We supply welding equipment to small pressure-vessel and pipe shops. They weld lengthwise seams in narrow shells by hand and ask for an automatic column-and-boom submerged-arc machine with its control console.

1. It welds straight inner and outer seams up to 1,300 mm long, in open-ended shells of 300 mm bore and more. Seams lie 300 to 1,600 mm above the floor.
2. The boom's end carries 30 kg at full reach.
3. Welding speed is adjustable from 200 to 1,200 mm/min.
4. The operator sees the arc's place from outside the shell and can correct the wire 15 mm each way sideways while welding. Height correction, 15 mm each way, may be done between runs.
5. One person can swing the boom aside between jobs, at least 160° each way, and secure it there, with no more than 120 N of effort. Secured, it withstands a 180 N sideways push on the boom's end.
6. Neither a power failure nor a worn drive part may let the boom drop.
7. Wire is 2.4 mm, in 25 kg coils to EN ISO 544 (bore 275 to 305 mm, width 80 to 100 mm), fed at up to 5 m/min.
8. It connects to the customer's welding source, 450 A continuous, and flux unit, whose hoses have 22 mm (delivery) and 27 mm (suction) bore. The frame must never carry welding potential.
9. Emergency stops at the console and at a hand-held control end motion, arc and flux.
10. Standing parts fit a floor area of 1.8 x 3.2 m, under 2.9 m high; boom and cables may pass beyond. Total mass is at most 900 kg.
11. Its controls and drives take at most 900 W from 220 V single phase.
12. It works indoors, in flux dust.
13. We need 30 a year, at a build cost of at most 20,000 euros each.

---

**What a 300 mm bore leaves**

The head is 256 mm tall from wire end to the top of its cable lug. A carriage running along a fixed beam would leave 44 mm for that beam. So the head stands in front of the boom, and the whole boom travels. The wire ends 150 mm below the boom's centre, which puts a 100 x 160 mm boom in the middle of the smallest bore.

The weld runs while the boom draws back. Flux falls 69 mm ahead of the wire, and the suction mouth trails it by 300 mm, where the slag has set.

**Load cases**

Masses are estimates: boom with rails 50 kg, feeder, reel and full coil 37 kg, saddle 35 kg.

- Boom out: the nose is 1,875 mm from the column's axis, and 30 kg there give 294 N x 1.875 m = 0.55 kN m.
- Boom in, full coil, light head: (50 x 0.89 + 37 x 1.88 - 6 x 0.55) x 9.81 = 1.1 kN m. This is the worst case for the rails.
- Lift: 152 kg, or 1.5 kN, and about 1.6 kN with friction.
- Slew lock: 180 N x 1.875 m = 338 N m.

**Choosing the layout**

| Question | Chosen | Alternative and why it loses |
|---|---|---|
| Wire reel | on the boom's tail | at the nose: 380 mm across, it can't enter the bore |
| Lift | self-locking screw | chain and counterweight: another 150 kg takes the machine past its 900 kg limit, and a broken chain drops the boom |
| Lift rails | on the column's side faces, centres 248 mm apart | on the 200 mm front: at most 160 mm apart, so that a sideways push on the boom loads the blocks more |
| Slew | by hand, with a lock | motor and gearbox: more cost for a swing made only between jobs |

**Column and saddle**

The column is a 160 x 200 mm box of 6 mm sheet with an 8 mm front. A 132 mm window lets the nut reach the saddle. Welding warps such a box, so the rail pads are machined after stress relief.

Four size 30 roller blocks, two on each rail, stand 250 mm apart in height. The worst moment gives each 1.1 / 0.25 / 2 = 2.2 kN. Two 20 mm cheeks and a 20 mm plate wrap round the column and carry the boom 200 mm in front of its centre.

**Boom**

The boom needs T-slots, solid corners for the end screws and a rail ledge along 2.5 m. At 75 m a year an extrusion gives them without milling. Its second moment is about 15 x 10⁶ mm⁴, so 30 kg at the nose, 1.6 m beyond the front block, bends it 294 x 1,600³ / (3 x 69,000 x 15 x 10⁶) = 0.4 mm.

**Slew and its lock**

A crossed-roller ring, 160 x 295 x 35, takes all loads in one bearing. A 251 mm lever turns an M20 bolt, which draws a shell into a 20° cone. 100 N on the lever gives about 12 kN. At a friction of 0.15 the cone holds 12 / (0.342 + 0.141) x 0.15 x 0.111 m = 0.41 kN m. A spring-steel diaphragm turns the shell with the column and pushes it free again. A lost-motion stop ring allows a full half turn each way.

The 347 kg base plate is also the ballast. With the tail across its long edge, boom and coil tip with 68 kg m against the plate's 347 x 0.77 = 267 kg m. At 10 mm it would flex under the foot, so four of its six anchors surround the column.

**Axes**

| Axis | Needed | Given | Held by |
|---|---|---|---|
| Lift, 920 mm/min | 1.6 kN | 1.25 N m x 7.5 x 0.68 x 0.37 x 2π / 5 mm = 3.0 kN | Tr 28 x 5: 3.6° lead against 5.9° friction |
| Extension, 1,400 mm/min | 0.3 kN, to be tested | 0.64 N m x 100 x 0.44 / 20 mm = 1.4 kN | 100:1 worm |
| Cross trim, 125 mm/min | 100 N | 0.2 N m on M8: about 240 N before shoulder friction | thread |
| Wire feed | to be tested in the liner | 9 N m / 20 mm = 450 N, if the rolls don't slip | gearbox |

The lift screw hangs from two 7204 bearings, and a floating 6004 steadies its foot. It turns at 184 rpm, against a first whirling speed near 540. A safety nut rides unloaded 2.5 mm below its housing and takes over if the main nut wears through; the gap shows the wear.

The rack is 1,571 mm long for 1,500 mm of travel. Both main drives use the same size of worm gearbox.

**Keeping 450 A off the frame**

Reel and feeder stand on 15 mm phenolic plates, and the torch on a phenolic clamp. The neck bends at 200 mm radius, which strains the wire only 1.2 / 200 = 0.6 %, so it leaves nearly straight.

**Pieces and processes at 30 a year**

| Pieces | Material | Process and what it asks |
|---|---|---|
| Base plate, motor plate | S235 | laser-cut; flat, with tapped holes |
| Column | S235 | laser, fold, weld; machining stock on pads and end plates |
| Slew housing, cover disc; clamp shell | S235; C45 | turned; cone and thread of the shell in one set-up |
| Saddle plate, cheeks | 6061-T6 | milled; light, since the screw lifts them |
| Boom | 6063-T6 | extruded; one section throughout |
| Rack carrier, head spacer | S235, 6061-T6 | sawn from stock bar |
| Insulators, torch clamp | phenolic laminate | milled; wide washers against creep |
| Slide carriages | brass C360 | milled; guides and nut thread in one piece |
| Reel flanges | 304 | laser-cut |
| Console and pendant panels | DC01 | laser, fold |

Rails, slewing ring, lead screw, gearmotors, wire feeder, camera and electrical gear are bought.

**Cables and hoses**

A 44 mm bundle with the 120 mm² welding cable hangs from the boom's tail and lies in a loop behind the column. Two armoured trunks feed a box on the column, and hanging loops serve the saddle. Inside the boom run welding cable, head leads, liner and both flux hoses.

**Assembly and service**

1. Build up the slew support and lock on the base plate.
2. Fit rails to the column, lower the screw in from the top, add the lift drive, stand the column on the disc, and screw in the lock lever.
3. Fit cheeks, nut bridge and saddle plate, then slide in the boom.
4. Set the rack mesh by the motor plate's slots.
5. Add end plates, reel, feeder and head, then the console.

Lock wear is taken up with a key through the lever's slot. The outer reel flange passes over the brake knob, so a new coil leaves the brake as set.

**Check against the brief**

1. Seams: travel is 1,500 mm, and the wire's end moves from 210 to 1,810 mm high. Met. With the trims centred, the tightest feature in a 300 mm bore, a limit flag, has 22 mm left. On a 1,300 mm seam the suction mouth stops 1,300 + 300 - 1,500 = 100 mm short of the end, where flux is left to be swept out by hand.
2. 30 kg: the lift gives 3.0 kN for 1.6, and the blocks, rated above 10 kN, see 2.2 kN on the lift and 1.2 / 0.385 / 2 = 1.6 kN on the boom, met; total sag at the wire is to be tested.
3. Speed: the top is 1,400 mm/min, met; steadiness at 200 is to be tested.
4. Trim and sight: 15 mm each way, where the 60 mm carriages meet the ends of their slides. The camera aims about 100 mm ahead of the wire; whether it shows the arc's place isn't proved, so aim and laser must be tried in a shell. With both trims 15 mm off, the limit flag clears the smallest bore by under 2 mm, which an oval shell can use up, so its outer top edge must be bevelled, by 3 mm at most, since the limit switch reads the flag there; clearance and switching are to be tested. With 20 mm of trim it would touch on seams deeper than about 1,120 mm, and join the frame to the welding return.
5. Slew: 180° each way, met, but only with the boom raised above the console. The lock is calculated at 0.41 kN m for 100 N; friction is to be tested. A half turn draws up to 5 m of bundle round the console, so the hand force needs a test too.
6. No drop: met by the self-locking screw, brake and safety nut.
7. Wire: coils fit, and the rolls give about 6 m/min, met; the push through the liner is to be tested.
8. Connections: 22 and 27 mm pipes, met; flow through their 14 and 15 mm bores is to be tested. The cable's 500 A holds in free air; its heat in bundle and boom at 450 A must be worked out, and a thicker one fitted if need be. The insulated mounts are to be tested under flux dust.
9. Stops: two channels cut the supply of lift, extension and wire feed, and switch off arc and flux unit. Through the PLC alone, one fault there could keep the 5 W cross drive and the flux valve going. So their 24 V supply runs through the last two contacts of the safety expansion relay, in series, and the valve shuts without current; the camera shares that supply and goes dark at a stop. To be tested.
10. Size: 1.54 x 2.87 m and 2.58 m high, met. The first estimate of the mass was 750 kg, but the pieces with a full coil add up to about 830 kg, to be weighed.
11. Power: 900 W, no margin. The 5 A drawn at 220 V are 1,100 VA, so the true watts are to be measured; if they pass 900, the PLC must bar the lift during welding.
12. Dust: ring and blocks are sealed, but the lift screw stands behind an open window, and the console's fan and vents have no filters. A window cover and filter mats must be added; neither is in the model yet. To be tested.
13. Cost: not costed; parts and work must be priced against the 20,000 euros before release. Hand slewing, shared gearboxes, and laser-cut, folded and sawn pieces without castings serve it.

design.py (build123d, millimetres) builds the pieces and their assembly, and ends with product, the parts list, where each made piece names the folder of its shop programs. Part 1 of 5:

FILE: design.py
"""Column-and-boom manipulator for submerged-arc seams in shells of 300 mm bore and more, with its console."""

import functools
import math

from build123d import *


# Metric fastenings: pitch, clearance hole, counterbore and head of ISO 4762, head of ISO 7380
PITCH = {3: 0.5, 4: 0.7, 5: 0.8, 6: 1, 8: 1.25, 10: 1.5, 12: 1.75, 16: 2, 20: 2.5}
CLEAR = {3: 3.4, 4: 4.5, 5: 5.5, 6: 6.6, 8: 9, 10: 11, 12: 13.5, 16: 18}
SINK = {5: 10, 6: 11, 8: 15, 10: 18, 12: 20}
CAP_HEAD = {3: 5.5, 4: 7, 5: 8.5, 6: 10, 8: 13, 10: 16, 12: 18}
BUTTON_HEAD = {4: 7.6, 5: 9.5, 6: 10.5, 8: 14}
PRESS = 0.03  # a reamed hole lies this much under its dowel
LEAD_IN = 0.5


def ring_of(count, radius, start=0):
    return [polar(radius, start + 360 * k / count) for k in range(count)]


def polar(radius, angle):
    return radius * math.cos(math.radians(angle)), radius * math.sin(math.radians(angle))


def corners(x, y, centre=(0, 0)):
    return [(centre[0] + a * x, centre[1] + b * y) for a in (-1, 1) for b in (-1, 1)]


# Base plate; the column's centre is x = y = 0
BASE_X, BASE_Y, BASE_T = (-485, 1055), (-320, 2550), 10
SLEW_X = 40
ANCHORS = corners(170, 270, (SLEW_X, 0)) + [(BASE_X[0] + 60, BASE_Y[1] - 60), (BASE_X[1] - 60, BASE_Y[1] - 60)]  # M16 anchors
WELD_BOX_AT, WELD_BOX, WELD_GLAND_H = (-330, 430), (120, 100, 75), 45  # the live reel passes over its lid
SENSE_FUSES, SENSE_SOCKET = [(-35, 0), (-15, 0)], (25, 0)  # in the back wall of that box

# Slewing support
HOUSING_D, HOUSING_H, HOUSING_RIM = 400, 60, 6
CONE_D, CONE_ANGLE, CONE_H = 226, 20, 20  # the seat of the slew lock; steep enough to let go by itself
SEAT_Z, GROOVE_Z, HOUSING_SINK, RING_RELIEF = 25, 48, 12, 1
HOUSING_BOLTS = ring_of(8, 172, 22.5)
RING_BORE, RING_SPLIT, RING_D, RING_H = 160, 228, 295, 35  # crossed-roller ring RU228, 160 x 295 x 35
RING_OUTER_BOLTS, RING_INNER_BOLTS = ring_of(12, 135, 15), ring_of(12, 92, 15)
DISC_T, DISC_SPIGOT, DISC_BOSS_D, DISC_BOSS, DISC_RECESS_D = 20, 5, 48, 5, 128
DISC_Z = BASE_T + SEAT_Z + RING_H + RING_RELIEF
DIAPHRAGM_D, DIAPHRAGM_T, DIAPHRAGM_BEND, DIAPHRAGM_BOLTS = 156, 0.6, 0.3, ring_of(8, 70)
SHELL_Z, SHELL_T, SHELL_HUB_D, SHELL_BOLTS, SHELL_ACCESS_D = 2, 12, 84, ring_of(6, 34), 15
SHELL_H = DISC_Z - DISC_SPIGOT - DIAPHRAGM_T - BASE_T - SHELL_Z
STOP_PIN_R, RING_PIN_R, STOP_PIN_D = 164, 187, 12
STOP_RING_D, STOP_RING_BORE, STOP_RING_T, STOP_LUG_W, STOP_LUG_R = 387, 342, 12, 14, 156
LOST_MOTION = math.degrees(math.asin((STOP_LUG_W + STOP_PIN_D + 1) / 2 / STOP_PIN_R))
FREE_SLEW, ZONE_SWITCH_R, ZONE_RELIEF_D = (-10, 20), 174, 364  # here, and half a turn on, the boom comes down clear of the console
ZONE_SWITCH_L, ZONE_SWITCH_GAP = 65, 2
NEEDLE_BORE, NEEDLE_D, NEEDLE_T, RACE_T = 20.05, 35, 2, 1  # needle thrust bearing AXK 2035 between washers AS 2035
LOCK_Z = DISC_Z + DISC_T + DISC_BOSS + NEEDLE_T + 2 * RACE_T
LOCK_HEAD_D, LOCK_HEAD_H, LOCK_SHANK, LOCK_THREAD = 36, 58, 71, 42
LOCK_HUB_FACE, LOCK_HUB_R, LOCK_HUB_EAR, LOCK_HUB_T, LOCK_SLIT, PINCH_V, PINCH_SINK = 44, 27, 40, 30, 3, 28, 22
LEVER_Z, LEVER_D, LEVER_L, LEVER_STUD, LEVER_SWING, LEVER_THROW = 140, 25, 190, 24, 25, 40

# Column
FOOT_X, FOOT_W, FOOT_T, FOOT_Z = (-105, 240), 400, 20, DISC_Z + DISC_T
FOOT_BOLTS = [polar(172, side * angle) for angle in (20, 70, 120) for side in (-1, 1)]
FOOT_OPENING = ((-60, 30), (-48, 34))  # passes over the lock hub
COLUMN_D, COLUMN_W, COLUMN_WALL, COLUMN_BEND, FRONT_T = 160, 200, 6, 8, 8
COLUMN_Z, COLUMN_TOP, TOP_T = FOOT_Z + FOOT_T, 2392, 20
COLUMN_H = COLUMN_TOP - COLUMN_Z
WINDOW_W, WINDOW_Z, WINDOW_R = 132, (167, 2250), 20
RIB_T, RIB_ZS, RIB_GAP, RIB_BACK, RIB_CORNER = 8, [560 + 440 * k for k in range(4)], 90, -38, 15
GUSSET_L, GUSSET_H, GUSSET_Y = 120, 65, 83
PAD_W, PAD_T, PAD_END = 40, 10, 10
PAD_BAR, RAW_PLATE_T = 12, 25  # pads, foot plate and top plate as they are welded on, before the column is machined
LIFT_RAIL_X, LIFT_RAIL_Z, LIFT_RAIL_L, LIFT_RAIL_PITCH = 38, 130, 2240, 40
LIFT_RAIL_HOLES = [LIFT_RAIL_PITCH * (k + 0.5) for k in range(LIFT_RAIL_L // LIFT_RAIL_PITCH)]
# Profile rails: width, height, screw, counterbore and its depth; blocks: width, height over the rail's foot, gap, length, steel length, hole pitches
RAIL_30, BLOCK_30 = (28, 28, 8, 14, 12), (60, 45, 6, 110, 71, 40, 40)
RAIL_20, BLOCK_20 = (20, 17.5, 5, 9.5, 8.5), (44, 30, 4.6, 77.5, 50.5, 32, 36)
RAIL_PIN_D, RAIL_PIN_L, RAIL_PIN_PROUD = 4, 12, 3
RAIL_PINS = [(-(RAIL_30[0] + RAIL_PIN_D) / 2, LIFT_RAIL_PITCH * (1 + 9 * k)) for k in range(7)]  # each rail is pushed against a row of pins
LIFT_STOP, LIFT_STOP_X, LIFT_STOP_ZS = (25, 82, 40), -6, (COLUMN_Z + 20, 2230)
BUFFER_D, BUFFER_H = 25, 30
LIFT_SWITCH, LIFT_SWITCH_X, LIFT_SWITCH_ZS = (34, 46, 45), -28, (191, 2074)
LIFT_SWITCH_HOLES = [(0, -14), (0, 14)]
COLUMN_BOX_AT, COLUMN_BOX = (25, 1220), (90, 140, 50)
CLIP_ZS, CLIP_Y, CLIP_PITCH = (400, 800, 1650, 2200), 25, 60

# Lift drive
SCREW_X, SCREW_D, SCREW_LEAD, SCREW_Z, JOURNAL_D = 10, 28, 5, 180, 20
SCREW_EFFICIENCY = 0.37  # Tr 28 x 5 rises 3.6 degrees against 5.9 of friction, so it holds the boom without the brake
LOCK_NUT_D, LOCK_NUT_H, LOCK_NUT_THREAD, SHIM_T = 32, 9.6, 11.5, 0.5  # GUK 20 x 1
STEADY_T, STEADY_W, STEADY_NOSE, STEADY_BOLT = 20, 64, 32, 22
STEADY_BEARING = (20, 42, 12)  # 6004
THRUST_BEARING = (20, 47, 14)  # 7204
TOP_HOLE_D, THRUST_BOLTS = 104, ring_of(4, 62, 45)
THRUST_FLANGE_D, THRUST_FLANGE_T, THRUST_NECK_D, THRUST_H, THRUST_SPIGOT = 140, 12, 80, 63, 6
THRUST_TOP = COLUMN_TOP + TOP_T + THRUST_H
THRUST_SHOULDER = THRUST_H - 2 * THRUST_BEARING[2] - SHIM_T
GEAR_PLATE_T, GEAR_PLATE_BOLTS = 15, ring_of(4, 32)
# Worm gearbox of size 40: the worm lies on +x of the hollow shaft, the motor on +y
WORM_CENTRES, CASE_X, CASE_W, CASE_T, HUB_L, HUB_D, HUB_BORE = 40, (-50, 72), 100, 71, 78, 30, 18
CASE_BOLTS, MOTOR_FACE = [(x, y) for x in (-35, 63) for y in (-35, 35)], 70
KEY_W, KEY_L, KEY_SEAT = 6, 50, 3.5  # DIN 6885 A 6 x 6
LIFT_GEAR_Z = THRUST_TOP + GEAR_PLATE_T + CASE_T / 2
LIFT_MOTOR_D, LIFT_MOTOR_L, COWL_L = 110, 100, 56
LIFT_RATIO, LIFT_RPM, LIFT_TORQUE, LIFT_EFFICIENCY = 7.5, 1380, 1.25, 0.68
LIFT_RANGE = (-400, 1200)
NUT_D, NUT_L, SAFETY_NUT_L, NUT_FLANGE_D, NUT_FLATS, NUT_FLANGE_T = 40, 41, 25, 62, 48, 10  # flange to DIN 69051
NUT_BOLTS = [polar(25.5, angle) for angle in (45, 90, 135, 225, 270, 315)]
WEAR_GAP = 2.5  # the safety nut rides the thread this far under its housing, to the nearest half turn; the gap closes as the main nut wears
SAFETY_NUT_GUIDES, SHOULDER_L, SHOULDER_THREAD = NUT_BOLTS[1::3], 16, 9.5  # two shoulder screws ISO 7379 keep it from turning
NUT_HOUSING_X, NUT_HOUSING_W, NUT_HOUSING_H = (-32, 40), 64, 70
BRIDGE_H, BRIDGE_BOLTS, BRIDGE_PINS, BRIDGE_PIN_D = 50, corners(20, 12), [(0, -14), (0, 14)], 6
PACKING_T = 1  # shims, picked at assembly, bring the nut and the steady into line with the screw

# Saddle; heights are counted from the boom's centre
BOOM_X, BOOM_Z = 200, 760
SADDLE_X, SADDLE_T, SADDLE_Y, SADDLE_V = 100, 20, (-175, 330), (-150, 220)
CHEEK_Y, CHEEK_T, CHEEK_BACK, CHEEK_LOBE = COLUMN_W / 2 + PAD_T + BLOCK_30[1], 20, -20, (-48, 124)
CHEEK_LOW = COLUMN_Z + LIFT_STOP[2] + BUFFER_H - BOOM_Z - LIFT_RANGE[0]
CHEEK_BOLT_VS = [-125 + 107 * k for k in range(4)]
CHEEK_PIN_VS, SADDLE_PIN_D, SLIP = (-70, 140), 8, 0.03
LIFT_BLOCK_VS = (-90, 160)
SADDLE_BOX_AT, SADDLE_BOX, SADDLE_BOX_HOLES = (62, 187), (50, 58, 28), [(-18, 21), (18, -21)]
CHEEK_CABLE_AT, CHEEK_CABLE_D = (78, 181), 17
BOOM_BLOCK_YS, BOOM_RAIL_V = (-110, 275), 50
SADDLE_STOP_Y, STOP_BLOCK, STOP_BOLTS = 80, (30, 38, 26), [(0, -11), (0, 11)]

# Boom drive
MODULE, PINION_TEETH, BACKLASH, PINION_W, PINION_COLLAR_D = 2, 20, 0.15, 24, 26
RACK_W, RACK_H, RACK_TEETH = 20, 20, 250
BOOM_W, BOOM_H, BOOM_Y = 100, 160, (-1340, 1160)
PINION_Y, PINION_Z = -370, BOOM_Z + BOOM_H / 2 + RACK_H - MODULE + MODULE * PINION_TEETH / 2
RACK_PITCH = math.pi * MODULE
RACK_Y, RACK_L = PINION_Y - 118 * RACK_PITCH, RACK_TEETH * RACK_PITCH
RACK_HOLES, RACK_HOLE_V = [RACK_PITCH * (5 + 20 * k) for k in range(13)], 7.5
CARRIER_W, CARRIER_H, CARRIER_HOLES = 16, 14, [RACK_PITCH * (15 + 20 * k) for k in range(12)]
CARRIER_U = -BOOM_W / 2 + RACK_W + CARRIER_W / 2
MOTOR_PLATE_T, MOTOR_PLATE_HEAD, MOTOR_PLATE_ARM = 10, (62, -75, 50), (400, -33)
MOTOR_PLATE_SLOTS = corners(70, 13, (305, 20))
BOOM_SWITCH, BOOM_SWITCH_US, BOOM_SWITCH_V = (18, 36, 18), (-50, 50, 90), 12
BOOM_SWITCH_HOLES = [(0, -4), (0, 11)]
BOOM_MOTOR_D, BOOM_MOTOR_L, BOOM_RATIO, BOOM_RPM, BOOM_TORQUE, BOOM_EFFICIENCY = 94, 195, 100, 1115, 0.64, 0.44
BOOM_RANGE, OVERTRAVEL = (-800, 700), 10

# Boom profile
BOOM_BACK, BOOM_WALL, BOOM_SLOT_WALL, BOOM_BOSS = 10, 6, 14, 20
SLOT_VS, SLOT_NECK, SLOT_LIP, SLOT_W, SLOT_DEPTH = (38, -2), 8.2, 3, 16.5, 9.5  # 8 mm T-slots
END_BOLTS, END_T = corners(38, 68), 15
BOOM_RAIL_Y, BOOM_RAIL_L, BOOM_RAIL_PITCH = -900, 2040, 60
RAIL_LEDGE = (3, 4)  # the upper rail lies against it
BOOM_RAIL_HOLES = [BOOM_RAIL_PITCH * (k + 0.5) for k in range(BOOM_RAIL_L // BOOM_RAIL_PITCH)]
STOP_REACH = STOP_BLOCK[0] + BUFFER_H + OVERTRAVEL
BOOM_STOP_YS = (SADDLE_STOP_Y - BOOM_RANGE[1] - STOP_REACH, SADDLE_STOP_Y - BOOM_RANGE[0] + STOP_REACH)
FLAG, FLAG_SINK, FLAG_BOLTS = (52, 45, 29), 9, [(18, -12), (18, 12)]
FLAG_YS = (PINION_Y + BOOM_SWITCH_US[0] - BOOM_RANGE[1] - FLAG[1] / 2, PINION_Y + BOOM_SWITCH_US[1] - BOOM_RANGE[0] + FLAG[1] / 2)
GROMMET_D, GROMMET_V, GROMMET_YS = 25, -37, (-420, -20)
# Pipes in the tail plate: height, outside, bore, length, thread
FLUX_PIPE, SUCTION_PIPE = (52, 22, 14, 70, 20), (10, 27, 15, 105, 24)
PIPE_SPIGOT, PIPE_COLLAR, ELBOW_V, ELBOW_THREAD, BUNDLE_D = 25, 6, -40, 36, 44
WELD_CABLE_D = 21  # H01N2-D, 120 mm2

# Wire reel and feeder
INSULATOR_T, REEL_AT = 15, (-1076, 693)
WIDE_WASHER, WASHER_SINK = (6.4, 18, 1.6), 9.5  # ISO 7093, so that the laminate doesn't creep
REEL_PLATE_U, REEL_PLATE_LOBE, REEL_PLATE_BOLT_US = 116, 55, (-110, 90)
AXLE_FLANGE_D, AXLE_FLANGE_T, AXLE_D, AXLE_SEAT, AXLE_L, AXLE_FLAT, AXLE_BOLTS = 80, 10, 25, 102, 150, 6, ring_of(4, 31, 45)
FRICTION_D, FRICTION_T, BUSH = 50, 2, (25, 28, 20)
REEL_HUB_D, REEL_HUB_L, REEL_HUB_FLANGE_D, REEL_HUB_NECK, REEL_HUB_SEAT, REEL_HUB_RECESS_D = 52, 114, 90, 8, 92, 36
REEL_D, REEL_RIM, REEL_T, REEL_W, REEL_TURN = 380, 27, 3, 90, -15
SPOKE_W, SPOKE_EYE_R, SPOKE_EYE_D, SPOKE_HOLE_D, REEL_BOSS_D = 30, 92, 62, 38, 100
COIL_D, COIL_BORE, COIL_BORES, WIRE_D = 378, 300, (275, 305), 2.4  # coils to EN ISO 544, 80 to 100 wide
ROD_D, ROD_L, ROD_THREAD, ROD_STUD = 16, 76, 16, 60
REEL_RODS, REEL_HUB_BOLTS = ring_of(4, (COIL_BORE - ROD_D) / 2), ring_of(4, 36, 45)
BRAKE_WASHER_D, BRAKE_WASHER_T, SPRING_D, SPRING_WIRE, SPRING_L, SPRING_FREE = 34, 3, 22, 2.5, 22, 28
FEEDER_AT, FEEDER_PAD, FEEDER_PAD_BOLT_US = (-545, 815), ((-62, 82), (-70, 20)), (-50, 70)
FEEDER_BOLTS, FEEDER_CASE_T, FEEDER_PLATE_T, WIRE_HEIGHT = corners(37, 15, (10, -10)), 58, 10, 76
FEED_ROLL_D, PRESSURE_ROLL_D, STRAIGHTENER_U = 40, 30, -95
ROLL_GAP, ROLL_GROOVE = 0.5, 1.3  # the rims stay apart, and the grooves close to 0.2 under the wire
ARM_PIVOT_U, ARM_SCREW_U, ARM_LIFT, ARM_SPRING_L, OUTLET_U = -38, 46, 1.5, 19, 60
LINER_D, FITTING_L = 6, 22

# Head
NOSE_OPENING = (41, 20, 56, 18, 72)
SPACER_W, SPACER_L = 50, 100  # the hoses bend along it as the torch is trimmed
SLIDE_V, SLIDE_W, SLIDE_L, SLIDE_H, SLIDE_WALL, SLIDE_AXIS, SLIDE_RODS = -42, 70, 110, 34, 10, 23, 25
SLIDE_BOLTS, SLIDE_ROD_D, TRIM = corners(14, 14), 12, 15  # with 20 of trim a limit flag could touch the smallest bore
CARRIAGE_L, CARRIAGE_T = SLIDE_L - 2 * SLIDE_WALL - 2 * TRIM, 24
SLIDE_STACK = SLIDE_AXIS + CARRIAGE_T / 2
KNOB_D, KNOB_H = 28, 18
TRIM_BUSH = (6, 12, SLIDE_WALL)  # its faces take the thrust of the trim screw's shoulder and clip
CROSS_DRIVE, CROSS_DRIVE_BOLTS, CROSS_RPM, CROSS_TORQUE = (42, 42, 42), [(-16, -17), (16, -17)], 100, 0.2
TORCH_V, CLAMP_W, CLAMP_T, CLAMP_H, CLAMP_CAP, CLAMP_GAP, CLAMP_BOLT = 50, 88, 30, 117, 15, 0.5, 14
TUBE_U, TUBE_D, TUBE_WALL, NECK_D, NECK_WALL = 29, 18, 1.5, 16, 4.6
HOSE_D, HOSE_CLIP = 24, (27, 18)
# Bent tubes: first straight, radius, angle, last straight
# The neck's radius strains the wire 0.6 %, so that it comes out nearly straight; the suction trails the arc by 300, where the slag has set
NECK, FLUX_TUBE, SUCTION_TUBE = (110, 200, 70, 28), (130, 45, 60, 40), (555, 45, 80, 140)
TUBE_BACK, TUBE_TILT, TIP_L, STICK_OUT, NOZZLE_L = 20, 8, 20, 25, 130
TERMINAL, TERMINAL_AXIS, TERMINAL_BOLTS = (30, 30, 82), 30, [(0, -22), (0, -42)]
CAMERA, CAMERA_AT, CAMERA_BOLTS, CAMERA_TILT = (22, 36, 20), (-33, -40), [(0, -11), (0, 11)], 45

# Console
CONSOLE_X, CONSOLE_Y, PLINTH_H, PLINTH_W, PLINTH_IN = 515, 295, 25, 30, 35
CONSOLE_Z = BASE_T + PLINTH_H
CONSOLE_D, CONSOLE_W, CONSOLE_H, KNEE_H, ROOF_D, PANEL_T = 530, 850, 1300, 815, 385, 2
INSIDE_W = CONSOLE_W - 2 * PANEL_T
SLOPE = math.degrees(math.atan2(CONSOLE_H - KNEE_H, CONSOLE_D - ROOF_D))
PLINTH_U, PLINTH_V = CONSOLE_D / 2 - PLINTH_IN, CONSOLE_W / 2 - PLINTH_IN
PLINTH_BOLTS = corners(PLINTH_U, 330) + corners(150, PLINTH_V)
SCREEN, SCREEN_S, SCREEN_CUTOUT, SCREEN_BOLTS = (430, 360, 8), 229, (400, 330), corners(208, 150) + [(-208, 0), (208, 0)]
BUTTON_U, BUTTON_SS, PANEL_HOLE = 280, (270, 185, 112), 22.3  # 22 mm panel devices
SOCKETS = [(447 - 67 * k, v) for v in (101, 177) for k in range(5)]
ISOLATOR_AT, SIDE_SCREW_AT, EYE_U, EYE_V, EYE_PAD = (200, 1100), (126, 1207), 255, 370, (60, 12)
HOOD, HOOD_U, HOOD_LIFT, HOOD_BOLTS = (170, 620, 12), 265, 15, corners(60, 280)
FAN_HOLE_D, FAN_BOLTS = 115, corners(52.5, 52.5)  # 120 mm fan
DOOR, DOOR_AT, DOOR_LAP, TRAY_T = (420, 850, 15), (230, 575), 15, 1.5
HINGE_VS, HINGE_L, DOOR_LOCK_U = (-300, 300), 30, -170
VENTS = [(side * (60 + 14 * k), 85) for side in (-1, 1) for k in range(20)]
CROSS_BAR, CROSS_BAR_FOOT, CROSS_BAR_V = (30, 5), 45, 210
CHASSIS, CHASSIS_AT, CHASSIS_BOLTS = (380, 780, 4), (230, 140, 580), corners(175, CROSS_BAR_V)
DIN_VS, DIN_L, DIN_BOLT_US = (300, 135, -290), 330, (-155, 155)
WIRE_LANES, WIRE_RISER = (382, 210, 55, -205), 184
# Rail-mounted gear: width, height, depth, places along the rail, rail
DIN_GEAR = {"Breaker": (36, 85, 70, (-130, -90, -50), 0), "Power supply": (63, 125, 113, (25,), 0), "Feeder power supply": (63, 125, 113, (115,), 0),
            "PLC": (125, 100, 81, (-100,), 1), "Arc signal isolator": (22.5, 100, 110, (-22,), 1), "Safety relay": (22.5, 100, 110, (5,), 1),
            "Safety expansion relay": (45, 100, 110, (42,), 1), "Contactor": (45, 77, 86, (92, 140), 1), "Terminal strip": (320, 50, 45, (0,), 2)}
# Screwed gear: width, height, depth, place along its row
WALL_GEAR, WALL_GEAR_V = {"Line filter": (50, 120, 45, -150), "Lift inverter": (72, 142, 140, -75), "Servo drive": (45, 160, 150, 0)}, -70
BOARD, BOARD_U, BOARD_BOLTS, BOARD_LIFT = (100, 80, 1.6), 105, corners(45, 35), 10
EARTH_AT, BACK_EARTH_AT, DOOR_EARTH_AT, MAINS_PLUG_AT = (150, -350), (380, 100), (100, -340), (1400, 300)
BASE_EARTHS, COLUMN_EARTH_AT, SADDLE_EARTH_AT = [(480, 790), (130, 560)], (70, 300), (40, 90)
HOOK_AT, HOOK_W, HOOK_T = (288, 830), 40, 3

# Pendant
PENDANT_AT, PENDANT, PENDANT_GAP = (313, 1091), (196, 232, 41.5), 4
PENDANT_POSTS, POST_H, KEYHOLES, KEYHOLE_DROP = corners(88, 54), 20, [(-50, 90), (50, 90)], 14
GUARD, GUARD_BAR = (212, 244, 5), 7
METER, METER_CUTOUT, METERS = (72, 36), (68, 33), [(-35, 70 - 61 * k) for k in range(3)]  # DIN 43700, 72 x 36
DIALS = [(u, v - 30.5) for u, v in METERS]
PENDANT_BUTTONS, PENDANT_STOP = [(u, 75 - 30 * k) for u in (33, 63) for k in range(5)], (55, -85)
PENDANT_STRIP, PENDANT_STRIP_AT, PENDANT_STRIP_BOLTS = (140, 12, 10), (10, -102), [(-62, 0), (62, 0)]
PENDANT_MODULE, PENDANT_MODULE_AT, PENDANT_EARTH_AT = (150, 30, 10), (5, -62), (-86, -102)
SMALL_HOLE, GLAND_HOLE, GLAND_AT = 12.2, 16.2, (12, 23)  # 12 and 16 mm panel devices

UP, DOWN, FRONT, BACK, NEAR, FAR = (0, 0, 1), (0, 0, -1), (1, 0, 0), (-1, 0, 0), (0, -1, 0), (0, 1, 0)
ACROSS = {UP: FRONT, DOWN: FRONT, FRONT: FAR, BACK: NEAR, NEAR: FRONT, FAR: BACK}
ON_FLOOR, FROM_TOP = (Align.CENTER, Align.CENTER, Align.MIN), (Align.CENTER, Align.CENTER, Align.MAX)
CUT = Mode.SUBTRACT


# Features

def facing(way, x=0, y=0, z=0, across=None):
    """The plane through a point that looks that way; on upright planes y points up."""
    return Plane((x, y, z), across or ACROSS[way], way)


def level(z):
    return Plane.XY.offset(z)


def outline(points, plane=Plane.XY):
    """A polygon. A third number at a corner rounds it, or chamfers it if it is negative."""
    turn = sum(a[0] * b[1] - a[1] * b[0] for a, b in zip(points, [*points[1:], points[0]]))
    with BuildSketch(plane) as sketch:
        Polygon(*[p[:2] for p in (points if turn > 0 else points[::-1])], align=None)
        for x, y, size in (p for p in points if len(p) > 2):
            corner = sketch.vertices().sort_by_distance((x, y, 0))[0]
            fillet(corner, size) if size > 0 else chamfer(corner, -size)
    return sketch.sketch


def rectangle(xs, ys, corner=0, plane=Plane.XY):
    return outline([(x, y, corner) if corner else (x, y) for x, y in ((xs[0], ys[0]), (xs[1], ys[0]), (xs[1], ys[1]), (xs[0], ys[1]))], plane)


def about(size, centre=0):
    return centre - size / 2, centre + size / 2


def section(*points):
    """The half section (radius, z) of a piece that is turned about z."""
    return outline(points, Plane.XZ)


def folded(points, thickness, radius, plane=Plane.XY):
    """The section of folded sheet. The points follow its outside anticlockwise."""
    line = [Vector(*p) for p in points]
    normals = [(b - a).normalized().rotate(Axis.Z, 90) for a, b in zip(line, line[1:])]
    inner = [p + (a + b) * (thickness / (1 + a.dot(b))) for p, a, b in zip(line, [normals[0], *normals], [*normals, normals[-1]])]
    bends = lambda row, r: [(p.X, p.Y, r) if 0 < k < len(row) - 1 else (p.X, p.Y) for k, p in enumerate(row)]
    return outline(bends(line, radius + thickness) + bends(inner, radius)[::-1], plane)


def holes(plane, points, diameter, depth):
    with Locations(plane), Locations(*points):
        Cylinder(diameter / 2, depth, align=FROM_TOP, mode=CUT)


def screw_holes(plane, points, size, depth, sink=0):
    holes(plane, points, CLEAR[size], depth)
    if sink:
        holes(plane, points, SINK[size], sink)


def blind_threads(plane, points, size, depth):
    holes(plane, points, size, depth)
    holes(plane, points, round(size - PITCH[size] + 0.01, 1), depth + math.ceil(3 * PITCH[size]))


def pin_holes(plane, points, diameter, depth):
    """Reamed, with the drilled hole going on."""
    holes(plane, points, diameter, depth)
    holes(plane, points, round(diameter - 0.2, 1), depth + 3)


def bosses(plane, points, diameter, height):
    with Locations(plane), Locations(*points):
        Cylinder(diameter / 2, height, align=ON_FLOOR)


def block(xs, ys, zs, mode=Mode.ADD):
    with Locations((xs[0], ys[0], zs[0])):
        Box(xs[1] - xs[0], ys[1] - ys[0], zs[1] - zs[0], align=Align.MIN, mode=mode)


def slots(points, length, width, turn=0, plane=Plane.XY):
    with BuildSketch(plane) as sketch, Locations(*points):
        SlotOverall(length, width, rotation=turn)
    return sketch.sketch


def tray(width, length, depth):
    """A sheet on z = 0 with four edges folded up."""
    for plane, span, run in ((Plane.XZ, width, length), (Plane.YZ, length, width)):
        extrude(folded([(-span / 2, depth), (-span / 2, 0), (span / 2, 0), (span / 2, depth)], TRAY_T, TRAY_T, plane), run / 2 - 2 * TRAY_T, both=True)


CENTRE = [(0, 0)]


# Base and slewing support

def make_base_plate():
    with BuildPart() as plate:
        extrude(rectangle(BASE_X, BASE_Y, 5), BASE_T)
        face = level(BASE_T)
        screw_holes(face, ANCHORS, 16, BASE_T)
        holes(face, [(SLEW_X + x, y) for x, y in HOUSING_BOLTS], 8, BASE_T)
        holes(face, [(CONSOLE_X + CONSOLE_D / 2 + x, CONSOLE_Y + y) for x, y in PLINTH_BOLTS], 8, BASE_T)
        holes(face, BASE_EARTHS, 5, BASE_T)
        holes(face, [(WELD_BOX_AT[0] + x, WELD_BOX_AT[1] + y) for x, y in box_feet(WELD_BOX)], 5, BASE_T)
    return plate.part


def box_feet(size):
    return [(-size[0] / 2 - 8, 0), (size[0] / 2 + 8, 0)]


def cone_radius(z):
    return CONE_D / 2 - (z - SHELL_Z) * math.tan(math.radians(CONE_ANGLE))


def make_slew_housing():
    """The floor is relieved under the ring that turns."""
    outer, rim, seat, split = HOUSING_D / 2, HOUSING_D / 2 - HOUSING_RIM, RING_D / 2 + 0.05, RING_SPLIT / 2 + 2
    throat, floor = cone_radius(CONE_H), SEAT_Z - RING_RELIEF
    with BuildPart() as housing:
        revolve(section((throat, CONE_H), (cone_radius(0), 0), (outer, 0, -1), (outer, HOUSING_H, -1), (rim, HOUSING_H, -LEAD_IN), (rim, GROOVE_Z),
                        (seat, GROOVE_Z, -1), (seat, SEAT_Z), (split, SEAT_Z), (split, floor), (throat, floor)))
        screw_holes(level(GROOVE_Z), HOUSING_BOLTS, 8, GROOVE_Z, sink=HOUSING_SINK)
        holes(level(SEAT_Z), RING_OUTER_BOLTS, 10, SEAT_Z)
        holes(level(GROOVE_Z), [(0, -RING_PIN_R)], STOP_PIN_D - PRESS, GROOVE_Z)
    return housing.part


def make_clamp_shell():
    """Its rim is drawn up into the housing's cone. 100 N on the lever give 12 kN in the bolt, and the slew holds 400 N m."""
    hub, top = SHELL_HUB_D / 2, SHELL_H + DIAPHRAGM_BEND
    with BuildPart() as shell:
        revolve(section((10, 0), (cone_radius(SHELL_Z), 0, -LEAD_IN), (cone_radius(SHELL_Z + SHELL_T), SHELL_T), (hub, SHELL_T, 1.5), (hub, top, -LEAD_IN), (10, top)))
        blind_threads(level(top), SHELL_BOLTS, 8, 18)
    return shell.part


def make_lock_diaphragm():
    """It turns the clamp shell with the column, without play, and pushes it out of the cone when the lock is opened."""
    with BuildPart() as diaphragm:
        Cylinder(DIAPHRAGM_D / 2, DIAPHRAGM_T, align=ON_FLOOR)
        holes(level(DIAPHRAGM_T), CENTRE, 24, DIAPHRAGM_T)
        screw_holes(level(DIAPHRAGM_T), DIAPHRAGM_BOLTS, 6, DIAPHRAGM_T)
        screw_holes(level(DIAPHRAGM_T), SHELL_BOLTS, 8, DIAPHRAGM_T)
    return diaphragm.part


def make_cover_disc():
    """A land bears on the inner ring alone."""
    spigot, boss, land, recess = RING_BORE / 2 - 0.05, DISC_BOSS_D / 2, RING_SPLIT / 2 - 1, DISC_RECESS_D / 2
    with BuildPart() as disc:
        revolve(section((10.5, 2 - DISC_SPIGOT), (recess, 2 - DISC_SPIGOT), (recess, -DISC_SPIGOT, -LEAD_IN), (spigot, -DISC_SPIGOT, -1), (spigot, -RING_RELIEF), (land, -RING_RELIEF), (land, 0),
                        (HOUSING_D / 2, 0, -1), (HOUSING_D / 2, DISC_T, -1), (boss, DISC_T), (boss, DISC_T + DISC_BOSS, -1), (10.5, DISC_T + DISC_BOSS)))
        face = level(DISC_T)
        screw_holes(face, RING_INNER_BOLTS, 10, DISC_T + RING_RELIEF, sink=11)
        holes(face, FOOT_BOLTS, 12, DISC_T)
        holes(face, SHELL_BOLTS, SHELL_ACCESS_D, DISC_T + DISC_SPIGOT)
        holes(face, [(0, -STOP_PIN_R)], STOP_PIN_D - PRESS, DISC_T)
        holes(face, [(0, ZONE_SWITCH_R)], CLEAR[12], DISC_T)
        blind_threads(facing(DOWN, z=-DISC_SPIGOT), DIAPHRAGM_BOLTS, 6, 14)
    return disc.part


def make_stop_ring():
    """It gives way by the width of its lug, so that the column turns a full half turn each way. Its two wide sectors trip the slew switch."""
    notch = 2 * RING_PIN_R * math.sin(math.radians(LOST_MOTION)) + STOP_PIN_D
    with BuildPart() as stop:
        Cylinder(STOP_RING_D / 2, STOP_RING_T, align=ON_FLOOR)
        with BuildSketch():
            Circle(ZONE_RELIEF_D / 2)
            for middle in (90, 270):
                Polygon((0, 0), *[polar(STOP_RING_D, middle + angle) for angle in FREE_SLEW], align=None, mode=CUT)
            Circle(STOP_RING_BORE / 2)
        extrude(amount=STOP_RING_T, mode=CUT)
        extrude(rectangle(about(STOP_LUG_W), (STOP_LUG_R, STOP_RING_BORE / 2 + 5), 2), STOP_RING_T)
        extrude(rectangle(about(notch), (-STOP_RING_D, STOP_PIN_D / 2 + 1.5 - RING_PIN_R), 2), STOP_RING_T, mode=CUT)
    return stop.part


def make_lock_bolt():
    with BuildPart() as bolt:
        revolve(section((0, -LOCK_SHANK), (10, -LOCK_SHANK, -1.5), (10, 0), (LOCK_HEAD_D / 2, 0), (LOCK_HEAD_D / 2, LOCK_HEAD_H, -1), (0, LOCK_HEAD_H)))
    return bolt.part


def lock_hub_outline(plane=Plane.XY):
    face, back, ear = LOCK_HUB_FACE, -LOCK_HUB_R, LOCK_HUB_EAR
    return outline([(face, -16, 3), (face, ear, 3), (-14, ear, 3), (back, 14, 20), (back, back, 24), (12, back, 20)], plane)


def make_lock_hub():
    """It clamps the bolt's head at any angle. A key through the lever's slot slackens it, to time the lever and to take up wear."""
    face, ear = LOCK_HUB_FACE, LOCK_HUB_EAR
    with BuildPart() as hub:
        extrude(lock_hub_outline(level(-LOCK_HUB_T / 2)), LOCK_HUB_T)
        holes(level(LOCK_HUB_T / 2), CENTRE, LOCK_HEAD_D + 0.05, LOCK_HUB_T)
        block(about(LOCK_SLIT), (0, ear), about(LOCK_HUB_T), CUT)
        holes(facing(FRONT, face), CENTRE, 20, face)
        screw_holes(facing(FRONT, face), [(PINCH_V, 0)], 8, face, sink=PINCH_SINK)
        holes(facing(FRONT), [(PINCH_V, 0)], 8, LOCK_HUB_R)
    return hub.part


def make_lock_lever():
    """A tommy bar in the cross hole screws it into the lock hub."""
    with BuildPart() as lever:
        revolve(section((0, -LEVER_STUD), (10, -LEVER_STUD, -1.6), (10, -5), (8.2, -5), (8.2, 0), (LEVER_D / 2, 0), (LEVER_D / 2, LEVER_L, -1),
                        (3.9, LEVER_L), (3.9, LEVER_L + 3), (5, LEVER_L + 3), (5, LEVER_L + 16, -1), (0, LEVER_L + 16)))
        holes(facing(FRONT, LEVER_D / 2, 0, LEVER_L - 25), CENTRE, 6, LEVER_D)
    return lever.part


# Column: one weldment

def make_foot_plate():
    with BuildPart() as foot:
        extrude(rectangle([x - SLEW_X for x in FOOT_X], about(FOOT_W), 15), FOOT_T)
        extrude(rectangle(*FOOT_OPENING, 10), FOOT_T, mode=CUT)
        holes(level(FOOT_T), [(0, ZONE_SWITCH_R)], 12, FOOT_T)  # pitch 1
        screw_holes(level(FOOT_T), FOOT_BOLTS, 12, FOOT_T)
    return foot.part


def make_column_shell():
    back, front, side = -COLUMN_D / 2, COLUMN_D / 2 - FRONT_T, COLUMN_W / 2
    swing = math.radians(LEVER_SWING)
    lever_slot = 2 * (SLEW_X - back) * math.tan(swing) + LEVER_D / math.cos(swing)
    with BuildPart() as shell:
        extrude(folded([(front, side), (back, side), (back, -side), (front, -side)], COLUMN_WALL, COLUMN_BEND), COLUMN_H)
        near, rear = facing(NEAR, 0, -side, -COLUMN_Z), facing(BACK, back, 0, -COLUMN_Z)
        holes(near, [(LIFT_SWITCH_X + u, z + v) for z in LIFT_SWITCH_ZS for u, v in LIFT_SWITCH_HOLES], 5, COLUMN_WALL)
        extrude(rectangle(about(lever_slot), about(LEVER_D + 6, LEVER_Z), 4, rear), -COLUMN_WALL, mode=CUT)
        screw_holes(rear, [(u, SCREW_Z + STEADY_T / 2) for u in (-STEADY_BOLT, STEADY_BOLT)], 8, COLUMN_WALL)
        holes(rear, [(u - COLUMN_BOX_AT[0], COLUMN_BOX_AT[1]) for u, _ in box_feet(COLUMN_BOX)], 5, COLUMN_WALL)
        holes(rear, [(u - CLIP_Y, z) for z in CLIP_ZS for u in about(CLIP_PITCH)], 5, COLUMN_WALL)
        holes(rear, [(-COLUMN_EARTH_AT[0], COLUMN_EARTH_AT[1])], 5, COLUMN_WALL)
    return shell.part


def make_column_front():
    with BuildPart() as front:
        extrude(rectangle(about(COLUMN_W), (0, COLUMN_H)), FRONT_T)
        extrude(rectangle(about(WINDOW_W), [z - COLUMN_Z for z in WINDOW_Z], WINDOW_R), FRONT_T, mode=CUT)
    return front.part


def make_column_rib():
    back, front, side, gap = COLUMN_WALL - COLUMN_D / 2, COLUMN_D / 2 - FRONT_T, COLUMN_W / 2 - COLUMN_WALL, RIB_GAP / 2
    with BuildPart() as rib:
        extrude(outline([(back, -side, -RIB_CORNER), (front, -side), (front, -gap), (RIB_BACK, -gap, 20), (RIB_BACK, gap, 20), (front, gap), (front, side),
                         (back, side, -RIB_CORNER)]), RIB_T)
    return rib.part


def make_gusset():
    with BuildPart() as gusset:
        extrude(outline([(0, 0, -8), (GUSSET_L, 0), (GUSSET_L, 10), (10, GUSSET_H), (0, GUSSET_H)]), FRONT_T)
    return gusset.part


def make_rail_pad():
    """The column is welded and stress-relieved; then both pads are milled and ground parallel, and tapped and reamed in one jig."""
    with BuildPart() as pad:
        block(about(PAD_W), (-PAD_END, LIFT_RAIL_L + PAD_END), (0, PAD_T))
        holes(level(PAD_T), [(0, v) for v in LIFT_RAIL_HOLES], 8, PAD_T)
        holes(level(PAD_T), RAIL_PINS, RAIL_PIN_D - PRESS, PAD_T)
    return pad.part


def make_top_plate():
    with BuildPart() as plate:
        extrude(rectangle(about(COLUMN_D, -SCREW_X), about(COLUMN_W), 3), TOP_T)
        holes(level(TOP_T), CENTRE, TOP_HOLE_D, TOP_T)
        holes(level(TOP_T), THRUST_BOLTS, 8, TOP_T)
    return plate.part


def make_lift_stop():
    """A screw plugs the thread in its end, by which the welding jig holds it."""
    width, length, height = LIFT_STOP
    with BuildPart() as stop:
        block(about(width), (0, length), about(height))
        blind_threads(level(height / 2), [(0, CHEEK_Y + CHEEK_T / 2 - COLUMN_W / 2)], 6, 12)
        blind_threads(facing(FAR, y=length), CENTRE, 6, 8)
    return stop.part


# Lift drive

def make_steady_block():
    """The bearing floats in it, so that the screw hangs from the thrust bearings alone."""
    back = COLUMN_WALL + PACKING_T - COLUMN_D / 2 - SCREW_X
    with BuildPart() as steady:
        extrude(outline([(back, -STEADY_W / 2), (STEADY_NOSE, -STEADY_W / 2, 15), (STEADY_NOSE, STEADY_W / 2, 15), (back, STEADY_W / 2)]), STEADY_T)
        holes(level(STEADY_T), CENTRE, STEADY_BEARING[1] + 0.02, STEADY_T)
        chamfer(steady.faces().sort_by(Axis.Z)[-1].inner_wires()[0].edges(), LEAD_IN)
        blind_threads(facing(BACK, back, 0, STEADY_T / 2), [(-STEADY_BOLT, 0), (STEADY_BOLT, 0)], 8, 16)
    return steady.part


def make_steady_shim():
    with BuildPart() as shim:
        extrude(rectangle(about(STEADY_W), about(STEADY_T), 2), PACKING_T)
        screw_holes(level(PACKING_T), [(-STEADY_BOLT, 0), (STEADY_BOLT, 0)], 8, PACKING_T)
    return shim.part


def make_thrust_housing():
    spigot, seat, shoulder = TOP_HOLE_D / 2 - 0.05, THRUST_BEARING[1] / 2, THRUST_SHOULDER
    with BuildPart() as housing:
        revolve(section((20, -THRUST_SPIGOT), (spigot, -THRUST_SPIGOT, -1), (spigot, 0), (THRUST_FLANGE_D / 2, 0), (THRUST_FLANGE_D / 2, THRUST_FLANGE_T, -1),
                        (THRUST_NECK_D / 2, THRUST_FLANGE_T, 3), (THRUST_NECK_D / 2, THRUST_H, -1), (seat, THRUST_H, -LEAD_IN), (seat, shoulder), (20, shoulder)))
        screw_holes(level(THRUST_FLANGE_T), THRUST_BOLTS, 8, THRUST_FLANGE_T)
        blind_threads(level(THRUST_H), GEAR_PLATE_BOLTS, 6, 13)
    return housing.part


def make_gearbox_plate():
    """Through a shim it also holds down the outer rings of the thrust bearings."""
    with BuildPart() as plate:
        extrude(rectangle(CASE_X, about(CASE_W), 8), GEAR_PLATE_T)
        face = level(GEAR_PLATE_T)
        holes(face, CENTRE, 40, GEAR_PLATE_T)
        screw_holes(face, GEAR_PLATE_BOLTS, 6, GEAR_PLATE_T, sink=6.5)
        holes(face, CASE_BOLTS, 6, GEAR_PLATE_T)
    return plate.part


def make_nut_housing():
    with BuildPart() as housing:
        block(NUT_HOUSING_X, about(NUT_HOUSING_W), about(NUT_HOUSING_H))
        holes(level(NUT_HOUSING_H / 2), CENTRE, NUT_D + 0.2, NUT_HOUSING_H)
        blind_threads(level(NUT_HOUSING_H / 2), NUT_BOLTS, 6, 12)
        blind_threads(facing(DOWN, z=-NUT_HOUSING_H / 2), SAFETY_NUT_GUIDES, 5, 12)
        blind_threads(facing(FRONT, NUT_HOUSING_X[1]), BRIDGE_BOLTS, 8, 15)
        pin_holes(facing(FRONT, NUT_HOUSING_X[1]), BRIDGE_PINS, BRIDGE_PIN_D - PRESS, 10)
    return housing.part


def make_nut_bridge():
    length = SADDLE_X - PACKING_T - SCREW_X - NUT_HOUSING_X[1]
    with BuildPart() as bridge:
        block(about(NUT_HOUSING_W), about(BRIDGE_H), (0, length))
        screw_holes(level(length), BRIDGE_BOLTS, 8, length)
        pin_holes(facing(DOWN), BRIDGE_PINS, BRIDGE_PIN_D + SLIP, 15)
    return bridge.part


def make_bridge_shim():
    with BuildPart() as shim:
        extrude(rectangle(about(NUT_HOUSING_W), about(BRIDGE_H), 2), PACKING_T)
        screw_holes(level(PACKING_T), BRIDGE_BOLTS, 8, PACKING_T)
        screw_holes(level(PACKING_T), BRIDGE_PINS, BRIDGE_PIN_D, PACKING_T)
    return shim.part


# Saddle

CHEEK_BOLTS = [(side * (CHEEK_Y + CHEEK_T / 2), v) for side in (-1, 1) for v in CHEEK_BOLT_VS]
BOOM_BLOCK_BOLTS = [p for y in BOOM_BLOCK_YS for side in (-1, 1) for p in corners(BLOCK_20[6] / 2, BLOCK_20[5] / 2, (y, side * BOOM_RAIL_V))]
LIFT_BLOCK_BOLTS = [p for v in LIFT_BLOCK_VS for p in corners(BLOCK_30[5] / 2, BLOCK_30[6] / 2, (LIFT_RAIL_X, v))]
CHEEK_PINS = [(-CHEEK_Y - CHEEK_T / 2, v) for v in CHEEK_PIN_VS]
BLOCK_PINS = [(y + u, BOOM_RAIL_V - BLOCK_20[0] / 2 - SADDLE_PIN_D / 2) for y in BOOM_BLOCK_YS for u in about(BLOCK_20[6])]


def make_saddle_plate():
    """The near cheek is dowelled and the upper boom blocks lie on pins; the far cheek and the lower blocks find their places on their rails."""
    with BuildPart() as plate:
        extrude(rectangle(SADDLE_Y, SADDLE_V, 3), SADDLE_T)
        face = level(SADDLE_T)
        screw_holes(face, CHEEK_BOLTS, 8, SADDLE_T, sink=9)
        holes(face, CHEEK_PINS, SADDLE_PIN_D + SLIP, SADDLE_T)
        holes(face, BLOCK_PINS, SADDLE_PIN_D - PRESS, SADDLE_T)
        screw_holes(face, BRIDGE_BOLTS, 8, SADDLE_T, sink=13)
        screw_holes(facing(DOWN), [(u, -v) for u, v in BOOM_BLOCK_BOLTS], 5, SADDLE_T, sink=5.5)
        holes(face, [(PINION_Y + u, PINION_Z - BOOM_Z + v) for u, v in MOTOR_PLATE_SLOTS], 8, SADDLE_T)
        holes(face, [(SADDLE_STOP_Y + u, v) for u, v in STOP_BOLTS], 6, SADDLE_T)
    return plate.part


def cheek():
    """The rear lobe trips each limit switch of the lift 10 mm before the buffer."""
    lobe, shoulder = CHEEK_LOBE
    low, high = CHEEK_LOW, SADDLE_V[1]
    extrude(outline([(SADDLE_X, low), (SADDLE_X, high), (CHEEK_BACK, high, 5), (CHEEK_BACK, shoulder, 12), (lobe, shoulder, 5), (lobe, low, 5)]), CHEEK_T)
    screw_holes(level(CHEEK_T), LIFT_BLOCK_BOLTS, 8, CHEEK_T, sink=9)
    blind_threads(facing(FRONT, SADDLE_X, 0, CHEEK_T / 2), [(v, 0) for v in CHEEK_BOLT_VS], 8, 16)
    holes(level(CHEEK_T), [(SADDLE_BOX_AT[0] + u, SADDLE_BOX_AT[1] + v) for u, v in SADDLE_BOX_HOLES], 4, CHEEK_T)
    holes(level(CHEEK_T), [CHEEK_CABLE_AT], CHEEK_CABLE_D, CHEEK_T)


def make_near_cheek():
    with BuildPart() as plate:
        cheek()
        pin_holes(facing(FRONT, SADDLE_X, 0, CHEEK_T / 2), [(v, 0) for v in CHEEK_PIN_VS], SADDLE_PIN_D - PRESS, 15)
    return plate.part


def make_far_cheek():
    with BuildPart() as plate:
        cheek()
        holes(level(CHEEK_T), [SADDLE_EARTH_AT], 5, CHEEK_T)
        mirror(about=Plane.YZ, mode=Mode.REPLACE)
    return plate.part


def make_motor_plate():
    """The slots set the mesh of the pinion."""
    (half, low, high), (reach, arm) = MOTOR_PLATE_HEAD, MOTOR_PLATE_ARM
    with BuildPart() as plate:
        extrude(outline([(-half, low, 8), (half, low, 8), (half, arm, 12), (reach, arm, 8), (reach, high, 8), (-half, high, 8)]), MOTOR_PLATE_T)
        face = level(MOTOR_PLATE_T)
        holes(face, CENTRE, HUB_D + 6, MOTOR_PLATE_T)
        holes(face, [(y, -x) for x, y in CASE_BOLTS], 6, MOTOR_PLATE_T)
        holes(face, [(along + u, BOOM_SWITCH_V + v) for along in BOOM_SWITCH_US for u, v in BOOM_SWITCH_HOLES], 4, MOTOR_PLATE_T)
        extrude(slots(MOTOR_PLATE_SLOTS, 13, CLEAR[8], 90), MOTOR_PLATE_T, mode=CUT)
    return plate.part


def involute_teeth(plane):
    pressure = math.radians(20)
    pitch = MODULE * PINION_TEETH / 2
    base, tip, root = pitch * math.cos(pressure), pitch + MODULE, pitch - 1.25 * MODULE
    involute = lambda angle: math.tan(angle) - angle
    half = lambda r: math.degrees((RACK_PITCH / 2 - BACKLASH) / 2 / pitch + involute(pressure) - involute(math.acos(min(base / r, 1))))
    radii = [base + (tip - base) * (k / 5) ** 1.5 for k in range(6)]
    step = 360 / PINION_TEETH
    with BuildSketch(plane) as sketch:
        with BuildLine():
            for angle in (step * k for k in range(PINION_TEETH)):
                for side in (-1, 1):
                    Line(polar(root, angle + side * half(base)), polar(base, angle + side * half(base)))
                    Spline(*[polar(r, angle + side * half(r)) for r in radii])
                ThreePointArc(polar(tip, angle - half(tip)), polar(tip, angle), polar(tip, angle + half(tip)))
                ThreePointArc(polar(root, angle + half(base)), polar(root, angle + step / 2), polar(root, angle + step - half(base)))
        make_face()
    return sketch.sketch


PINION_SHOULDER = SADDLE_X + SADDLE_T + (HUB_L - CASE_T) / 2
PINION_NECK = BOOM_X - BOOM_W / 2 + (RACK_W - PINION_W) / 2 - PINION_SHOULDER


def make_pinion_shaft():
    shank, collar, end = HUB_BORE / 2 - 0.01, PINION_COLLAR_D / 2, 1 - HUB_L
    with BuildPart() as shaft:
        revolve(section((0, end), (shank, end, -1), (shank, 0), (collar, 0), (collar, PINION_NECK, 2), (collar + 3, PINION_NECK), (collar + 3, PINION_NECK + 1), (0, PINION_NECK + 1)))
        extrude(involute_teeth(level(PINION_NECK)), PINION_W)
        extrude(slots(CENTRE, KEY_L, KEY_W, 90, facing(FRONT, HUB_BORE / 2 - KEY_SEAT, 0, -HUB_L / 2)), KEY_W, mode=CUT)
        blind_threads(facing(DOWN, z=end), CENTRE, 6, 14)
    return shaft.part


def make_stop_block():
    length, height, thickness = STOP_BLOCK
    with BuildPart() as stop:
        block(about(length), about(height), (0, thickness))
        screw_holes(level(thickness), STOP_BOLTS, 6, thickness, sink=7)
        blind_threads(facing(FRONT, length / 2, 0, thickness / 2), CENTRE, 6, 12)
    return stop.part

# Boom

def boom_section():
    x, z = BOOM_W / 2, BOOM_H / 2
    port, neck, wide = z - BOOM_BOSS, SLOT_NECK / 2, SLOT_W / 2
    tee = [(x, -neck), (x - SLOT_LIP, -neck), (x - SLOT_LIP, -wide), (x - SLOT_DEPTH, -wide)]
    tee += [(u, -v) for u, v in tee[::-1]]
    outside = [(-x, -z, 3), (x, -z, 3), *[(u, centre + v) for centre in sorted(SLOT_VS) for u, v in tee], (x, z, 3), (-x, z, 3)]
    ledge = BOOM_RAIL_V - RAIL_20[0] / 2
    outside += [(-x, ledge), (-x - RAIL_LEDGE[0], ledge), (-x - RAIL_LEDGE[0], ledge - RAIL_LEDGE[1]), (-x, ledge - RAIL_LEDGE[1])]
    inside = [(BOOM_BACK - x, -port), (BOOM_BOSS - x, -port), (BOOM_BOSS - x, BOOM_WALL - z), (x - BOOM_BOSS, BOOM_WALL - z), (x - BOOM_BOSS, -port),
              (x - BOOM_WALL, -port), (x - BOOM_WALL, min(SLOT_VS) - 13), (x - BOOM_SLOT_WALL, min(SLOT_VS) - 13), (x - BOOM_SLOT_WALL, port), (x - BOOM_BOSS, port),
              (x - BOOM_BOSS, z - BOOM_WALL), (CARRIER_U + 10, z - BOOM_WALL), (CARRIER_U + 10, z - BOOM_BACK), (BOOM_BOSS - x, z - BOOM_BACK), (BOOM_BOSS - x, port),
              (BOOM_BACK - x, port)]
    return outside, [(u, v, 1.5) for u, v in inside]


def make_boom():
    """An extruded profile along y; y = 0 lies at the column."""
    outside, inside = boom_section()
    nose, length = facing(NEAR, y=BOOM_Y[1]), BOOM_Y[1] - BOOM_Y[0]
    with BuildPart() as boom:
        extrude(outline(outside, nose), length)
        extrude(outline(inside, nose), length, mode=CUT)
        back = facing(BACK, -BOOM_W / 2, across=FAR)
        holes(back, [(BOOM_RAIL_Y + y, side * BOOM_RAIL_V) for y in BOOM_RAIL_HOLES for side in (-1, 1)], 5, BOOM_BACK)
        holes(back, [(y + u, v) for y in BOOM_STOP_YS for u, v in STOP_BOLTS], 6, BOOM_BACK)
        holes(level(BOOM_H / 2), [(CARRIER_U, y) for y in [RACK_Y + v for v in CARRIER_HOLES] + [y + v for y in FLAG_YS for _, v in FLAG_BOLTS]], 5, BOOM_BACK)
        holes(facing(FRONT, BOOM_W / 2), [(y, GROMMET_V) for y in GROMMET_YS], GROMMET_D, BOOM_WALL)
        for end in (facing(NEAR, y=BOOM_Y[0]), facing(FAR, y=BOOM_Y[1])):
            blind_threads(end, END_BOLTS, 8, 16)
    return boom.part


def make_rack_carrier():
    with BuildPart() as carrier:
        block(about(CARRIER_W), (0, RACK_L), (0, CARRIER_H))
        screw_holes(level(CARRIER_H), [(0, v) for v in CARRIER_HOLES], 5, CARRIER_H)
        holes(facing(FRONT, CARRIER_W / 2), [(u, RACK_HOLE_V) for u in RACK_HOLES], 5, CARRIER_W)
    return carrier.part


def make_limit_flag():
    with BuildPart() as flag:
        extrude(rectangle(about(FLAG[0]), about(FLAG[1]), 3), FLAG[2])
        screw_holes(level(FLAG[2]), FLAG_BOLTS, 5, FLAG[2], sink=FLAG_SINK)
    return flag.part


def end_plate():
    extrude(rectangle(about(BOOM_W), about(BOOM_H), 3), END_T)
    screw_holes(level(END_T), END_BOLTS, 8, END_T, sink=8.5)


def make_tail_plate():
    with BuildPart() as plate:
        end_plate()
        for v, thread in ((FLUX_PIPE[0], FLUX_PIPE[4]), (SUCTION_PIPE[0], SUCTION_PIPE[4]), (ELBOW_V, ELBOW_THREAD)):
            holes(level(END_T), [(0, v)], thread, END_T)  # pitch 1.5
    return plate.part


def make_nose_plate():
    wide, low, step, narrow, high = NOSE_OPENING
    half = [(wide, low, 8), (wide, step, 8), (narrow, step, 3), (narrow, high, 7)]
    with BuildPart() as plate:
        end_plate()
        extrude(outline(half + [(-u, v, r) for u, v, r in half[::-1]]), END_T, mode=CUT)
        screw_holes(facing(DOWN), [(u, -SLIDE_V + v) for u, v in SLIDE_BOLTS], 5, END_T, sink=5.5)
    return plate.part


def pipe_flats(thread):
    return {20: 24, 24: 30}[thread]


def hose_pipe(_, outside, bore, length, thread):
    spigot, collar, end = TUBE_D / 2, pipe_flats(thread) / 2 + 2, -END_T - PIPE_SPIGOT
    revolve(section((bore / 2, end), (spigot, end, -LEAD_IN), (spigot, -END_T), (thread / 2, -END_T, -LEAD_IN), (thread / 2, -3), (thread / 2 - 1.1, -3), (thread / 2 - 1.1, 0),
                    (collar, 0), (collar, PIPE_COLLAR), (outside / 2, PIPE_COLLAR), (outside / 2, length, -1), (bore / 2, length)))
    for side in (-1, 1):  # spanner flats
        block(about(4, side * collar), about(2 * collar), (0, PIPE_COLLAR), CUT)


def make_flux_pipe():
    with BuildPart() as pipe:
        hose_pipe(*FLUX_PIPE)
    return pipe.part


def make_suction_pipe():
    with BuildPart() as pipe:
        hose_pipe(*SUCTION_PIPE)
    return pipe.part


# Wire reel and feeder: both are at welding potential and stand on phenolic plates

REEL_PLATE_BOLTS = [(u, BOOM_Z + v - REEL_AT[1]) for u in REEL_PLATE_BOLT_US for v in SLOT_VS]
FEEDER_PAD_BOLTS = [(u, BOOM_Z + v - FEEDER_AT[1]) for u in FEEDER_PAD_BOLT_US for v in SLOT_VS]


def washer_seats(face, points):
    screw_holes(face, points, 6, INSULATOR_T)
    holes(face, points, WIDE_WASHER[1] + 1, WASHER_SINK)


def make_reel_insulator():
    tail, (low, high), lobe = BOOM_Y[0] - END_T - REEL_AT[0], about(BOOM_H, BOOM_Z - REEL_AT[1]), REEL_PLATE_LOBE
    with BuildPart() as plate:
        extrude(outline([(tail, low, 2), (-2 * lobe - low, low, 20), (-lobe, -lobe, 20), (REEL_PLATE_U, -lobe, 20), (REEL_PLATE_U, high, 2), (tail, high, 2)]), INSULATOR_T)
        washer_seats(level(INSULATOR_T), REEL_PLATE_BOLTS)
        washer_seats(facing(DOWN), AXLE_BOLTS)
    return plate.part


def make_feeder_insulator():
    with BuildPart() as plate:
        extrude(rectangle(*FEEDER_PAD, 5), INSULATOR_T)
        washer_seats(level(INSULATOR_T), FEEDER_PAD_BOLTS)
        holes(level(INSULATOR_T), FEEDER_BOLTS, 6, INSULATOR_T)
    return plate.part


def make_reel_axle():
    journal = AXLE_D / 2 - 0.025
    with BuildPart() as axle:
        revolve(section((0, 0), (AXLE_FLANGE_D / 2, 0), (AXLE_FLANGE_D / 2, AXLE_FLANGE_T, -1), (journal, AXLE_FLANGE_T), (journal, AXLE_SEAT, -1),
                        (8, AXLE_SEAT), (8, AXLE_L, -1.3), (0, AXLE_L)))
        block((AXLE_FLAT, AXLE_D), about(AXLE_D), (AXLE_SEAT, AXLE_L), CUT)
        holes(level(AXLE_FLANGE_T), AXLE_BOLTS, 6, AXLE_FLANGE_T)
    return axle.part


def make_reel_hub():
    nose, flange, recess, bore = REEL_HUB_D / 2 - 0.1, REEL_HUB_FLANGE_D / 2, REEL_HUB_RECESS_D / 2, (BUSH[1] - PRESS) / 2
    with BuildPart() as hub:
        revolve(section((bore, 0, -LEAD_IN), (nose, 0, -LEAD_IN), (nose, REEL_HUB_NECK), (flange, REEL_HUB_NECK), (flange, 2 * REEL_HUB_NECK), (nose, 2 * REEL_HUB_NECK, 3),
                        (nose, REEL_HUB_L, -1), (recess, REEL_HUB_L), (recess, REEL_HUB_SEAT), (bore, REEL_HUB_SEAT, -LEAD_IN)))
        holes(level(2 * REEL_HUB_NECK), REEL_HUB_BOLTS, 5, REEL_HUB_NECK)
    return hub.part
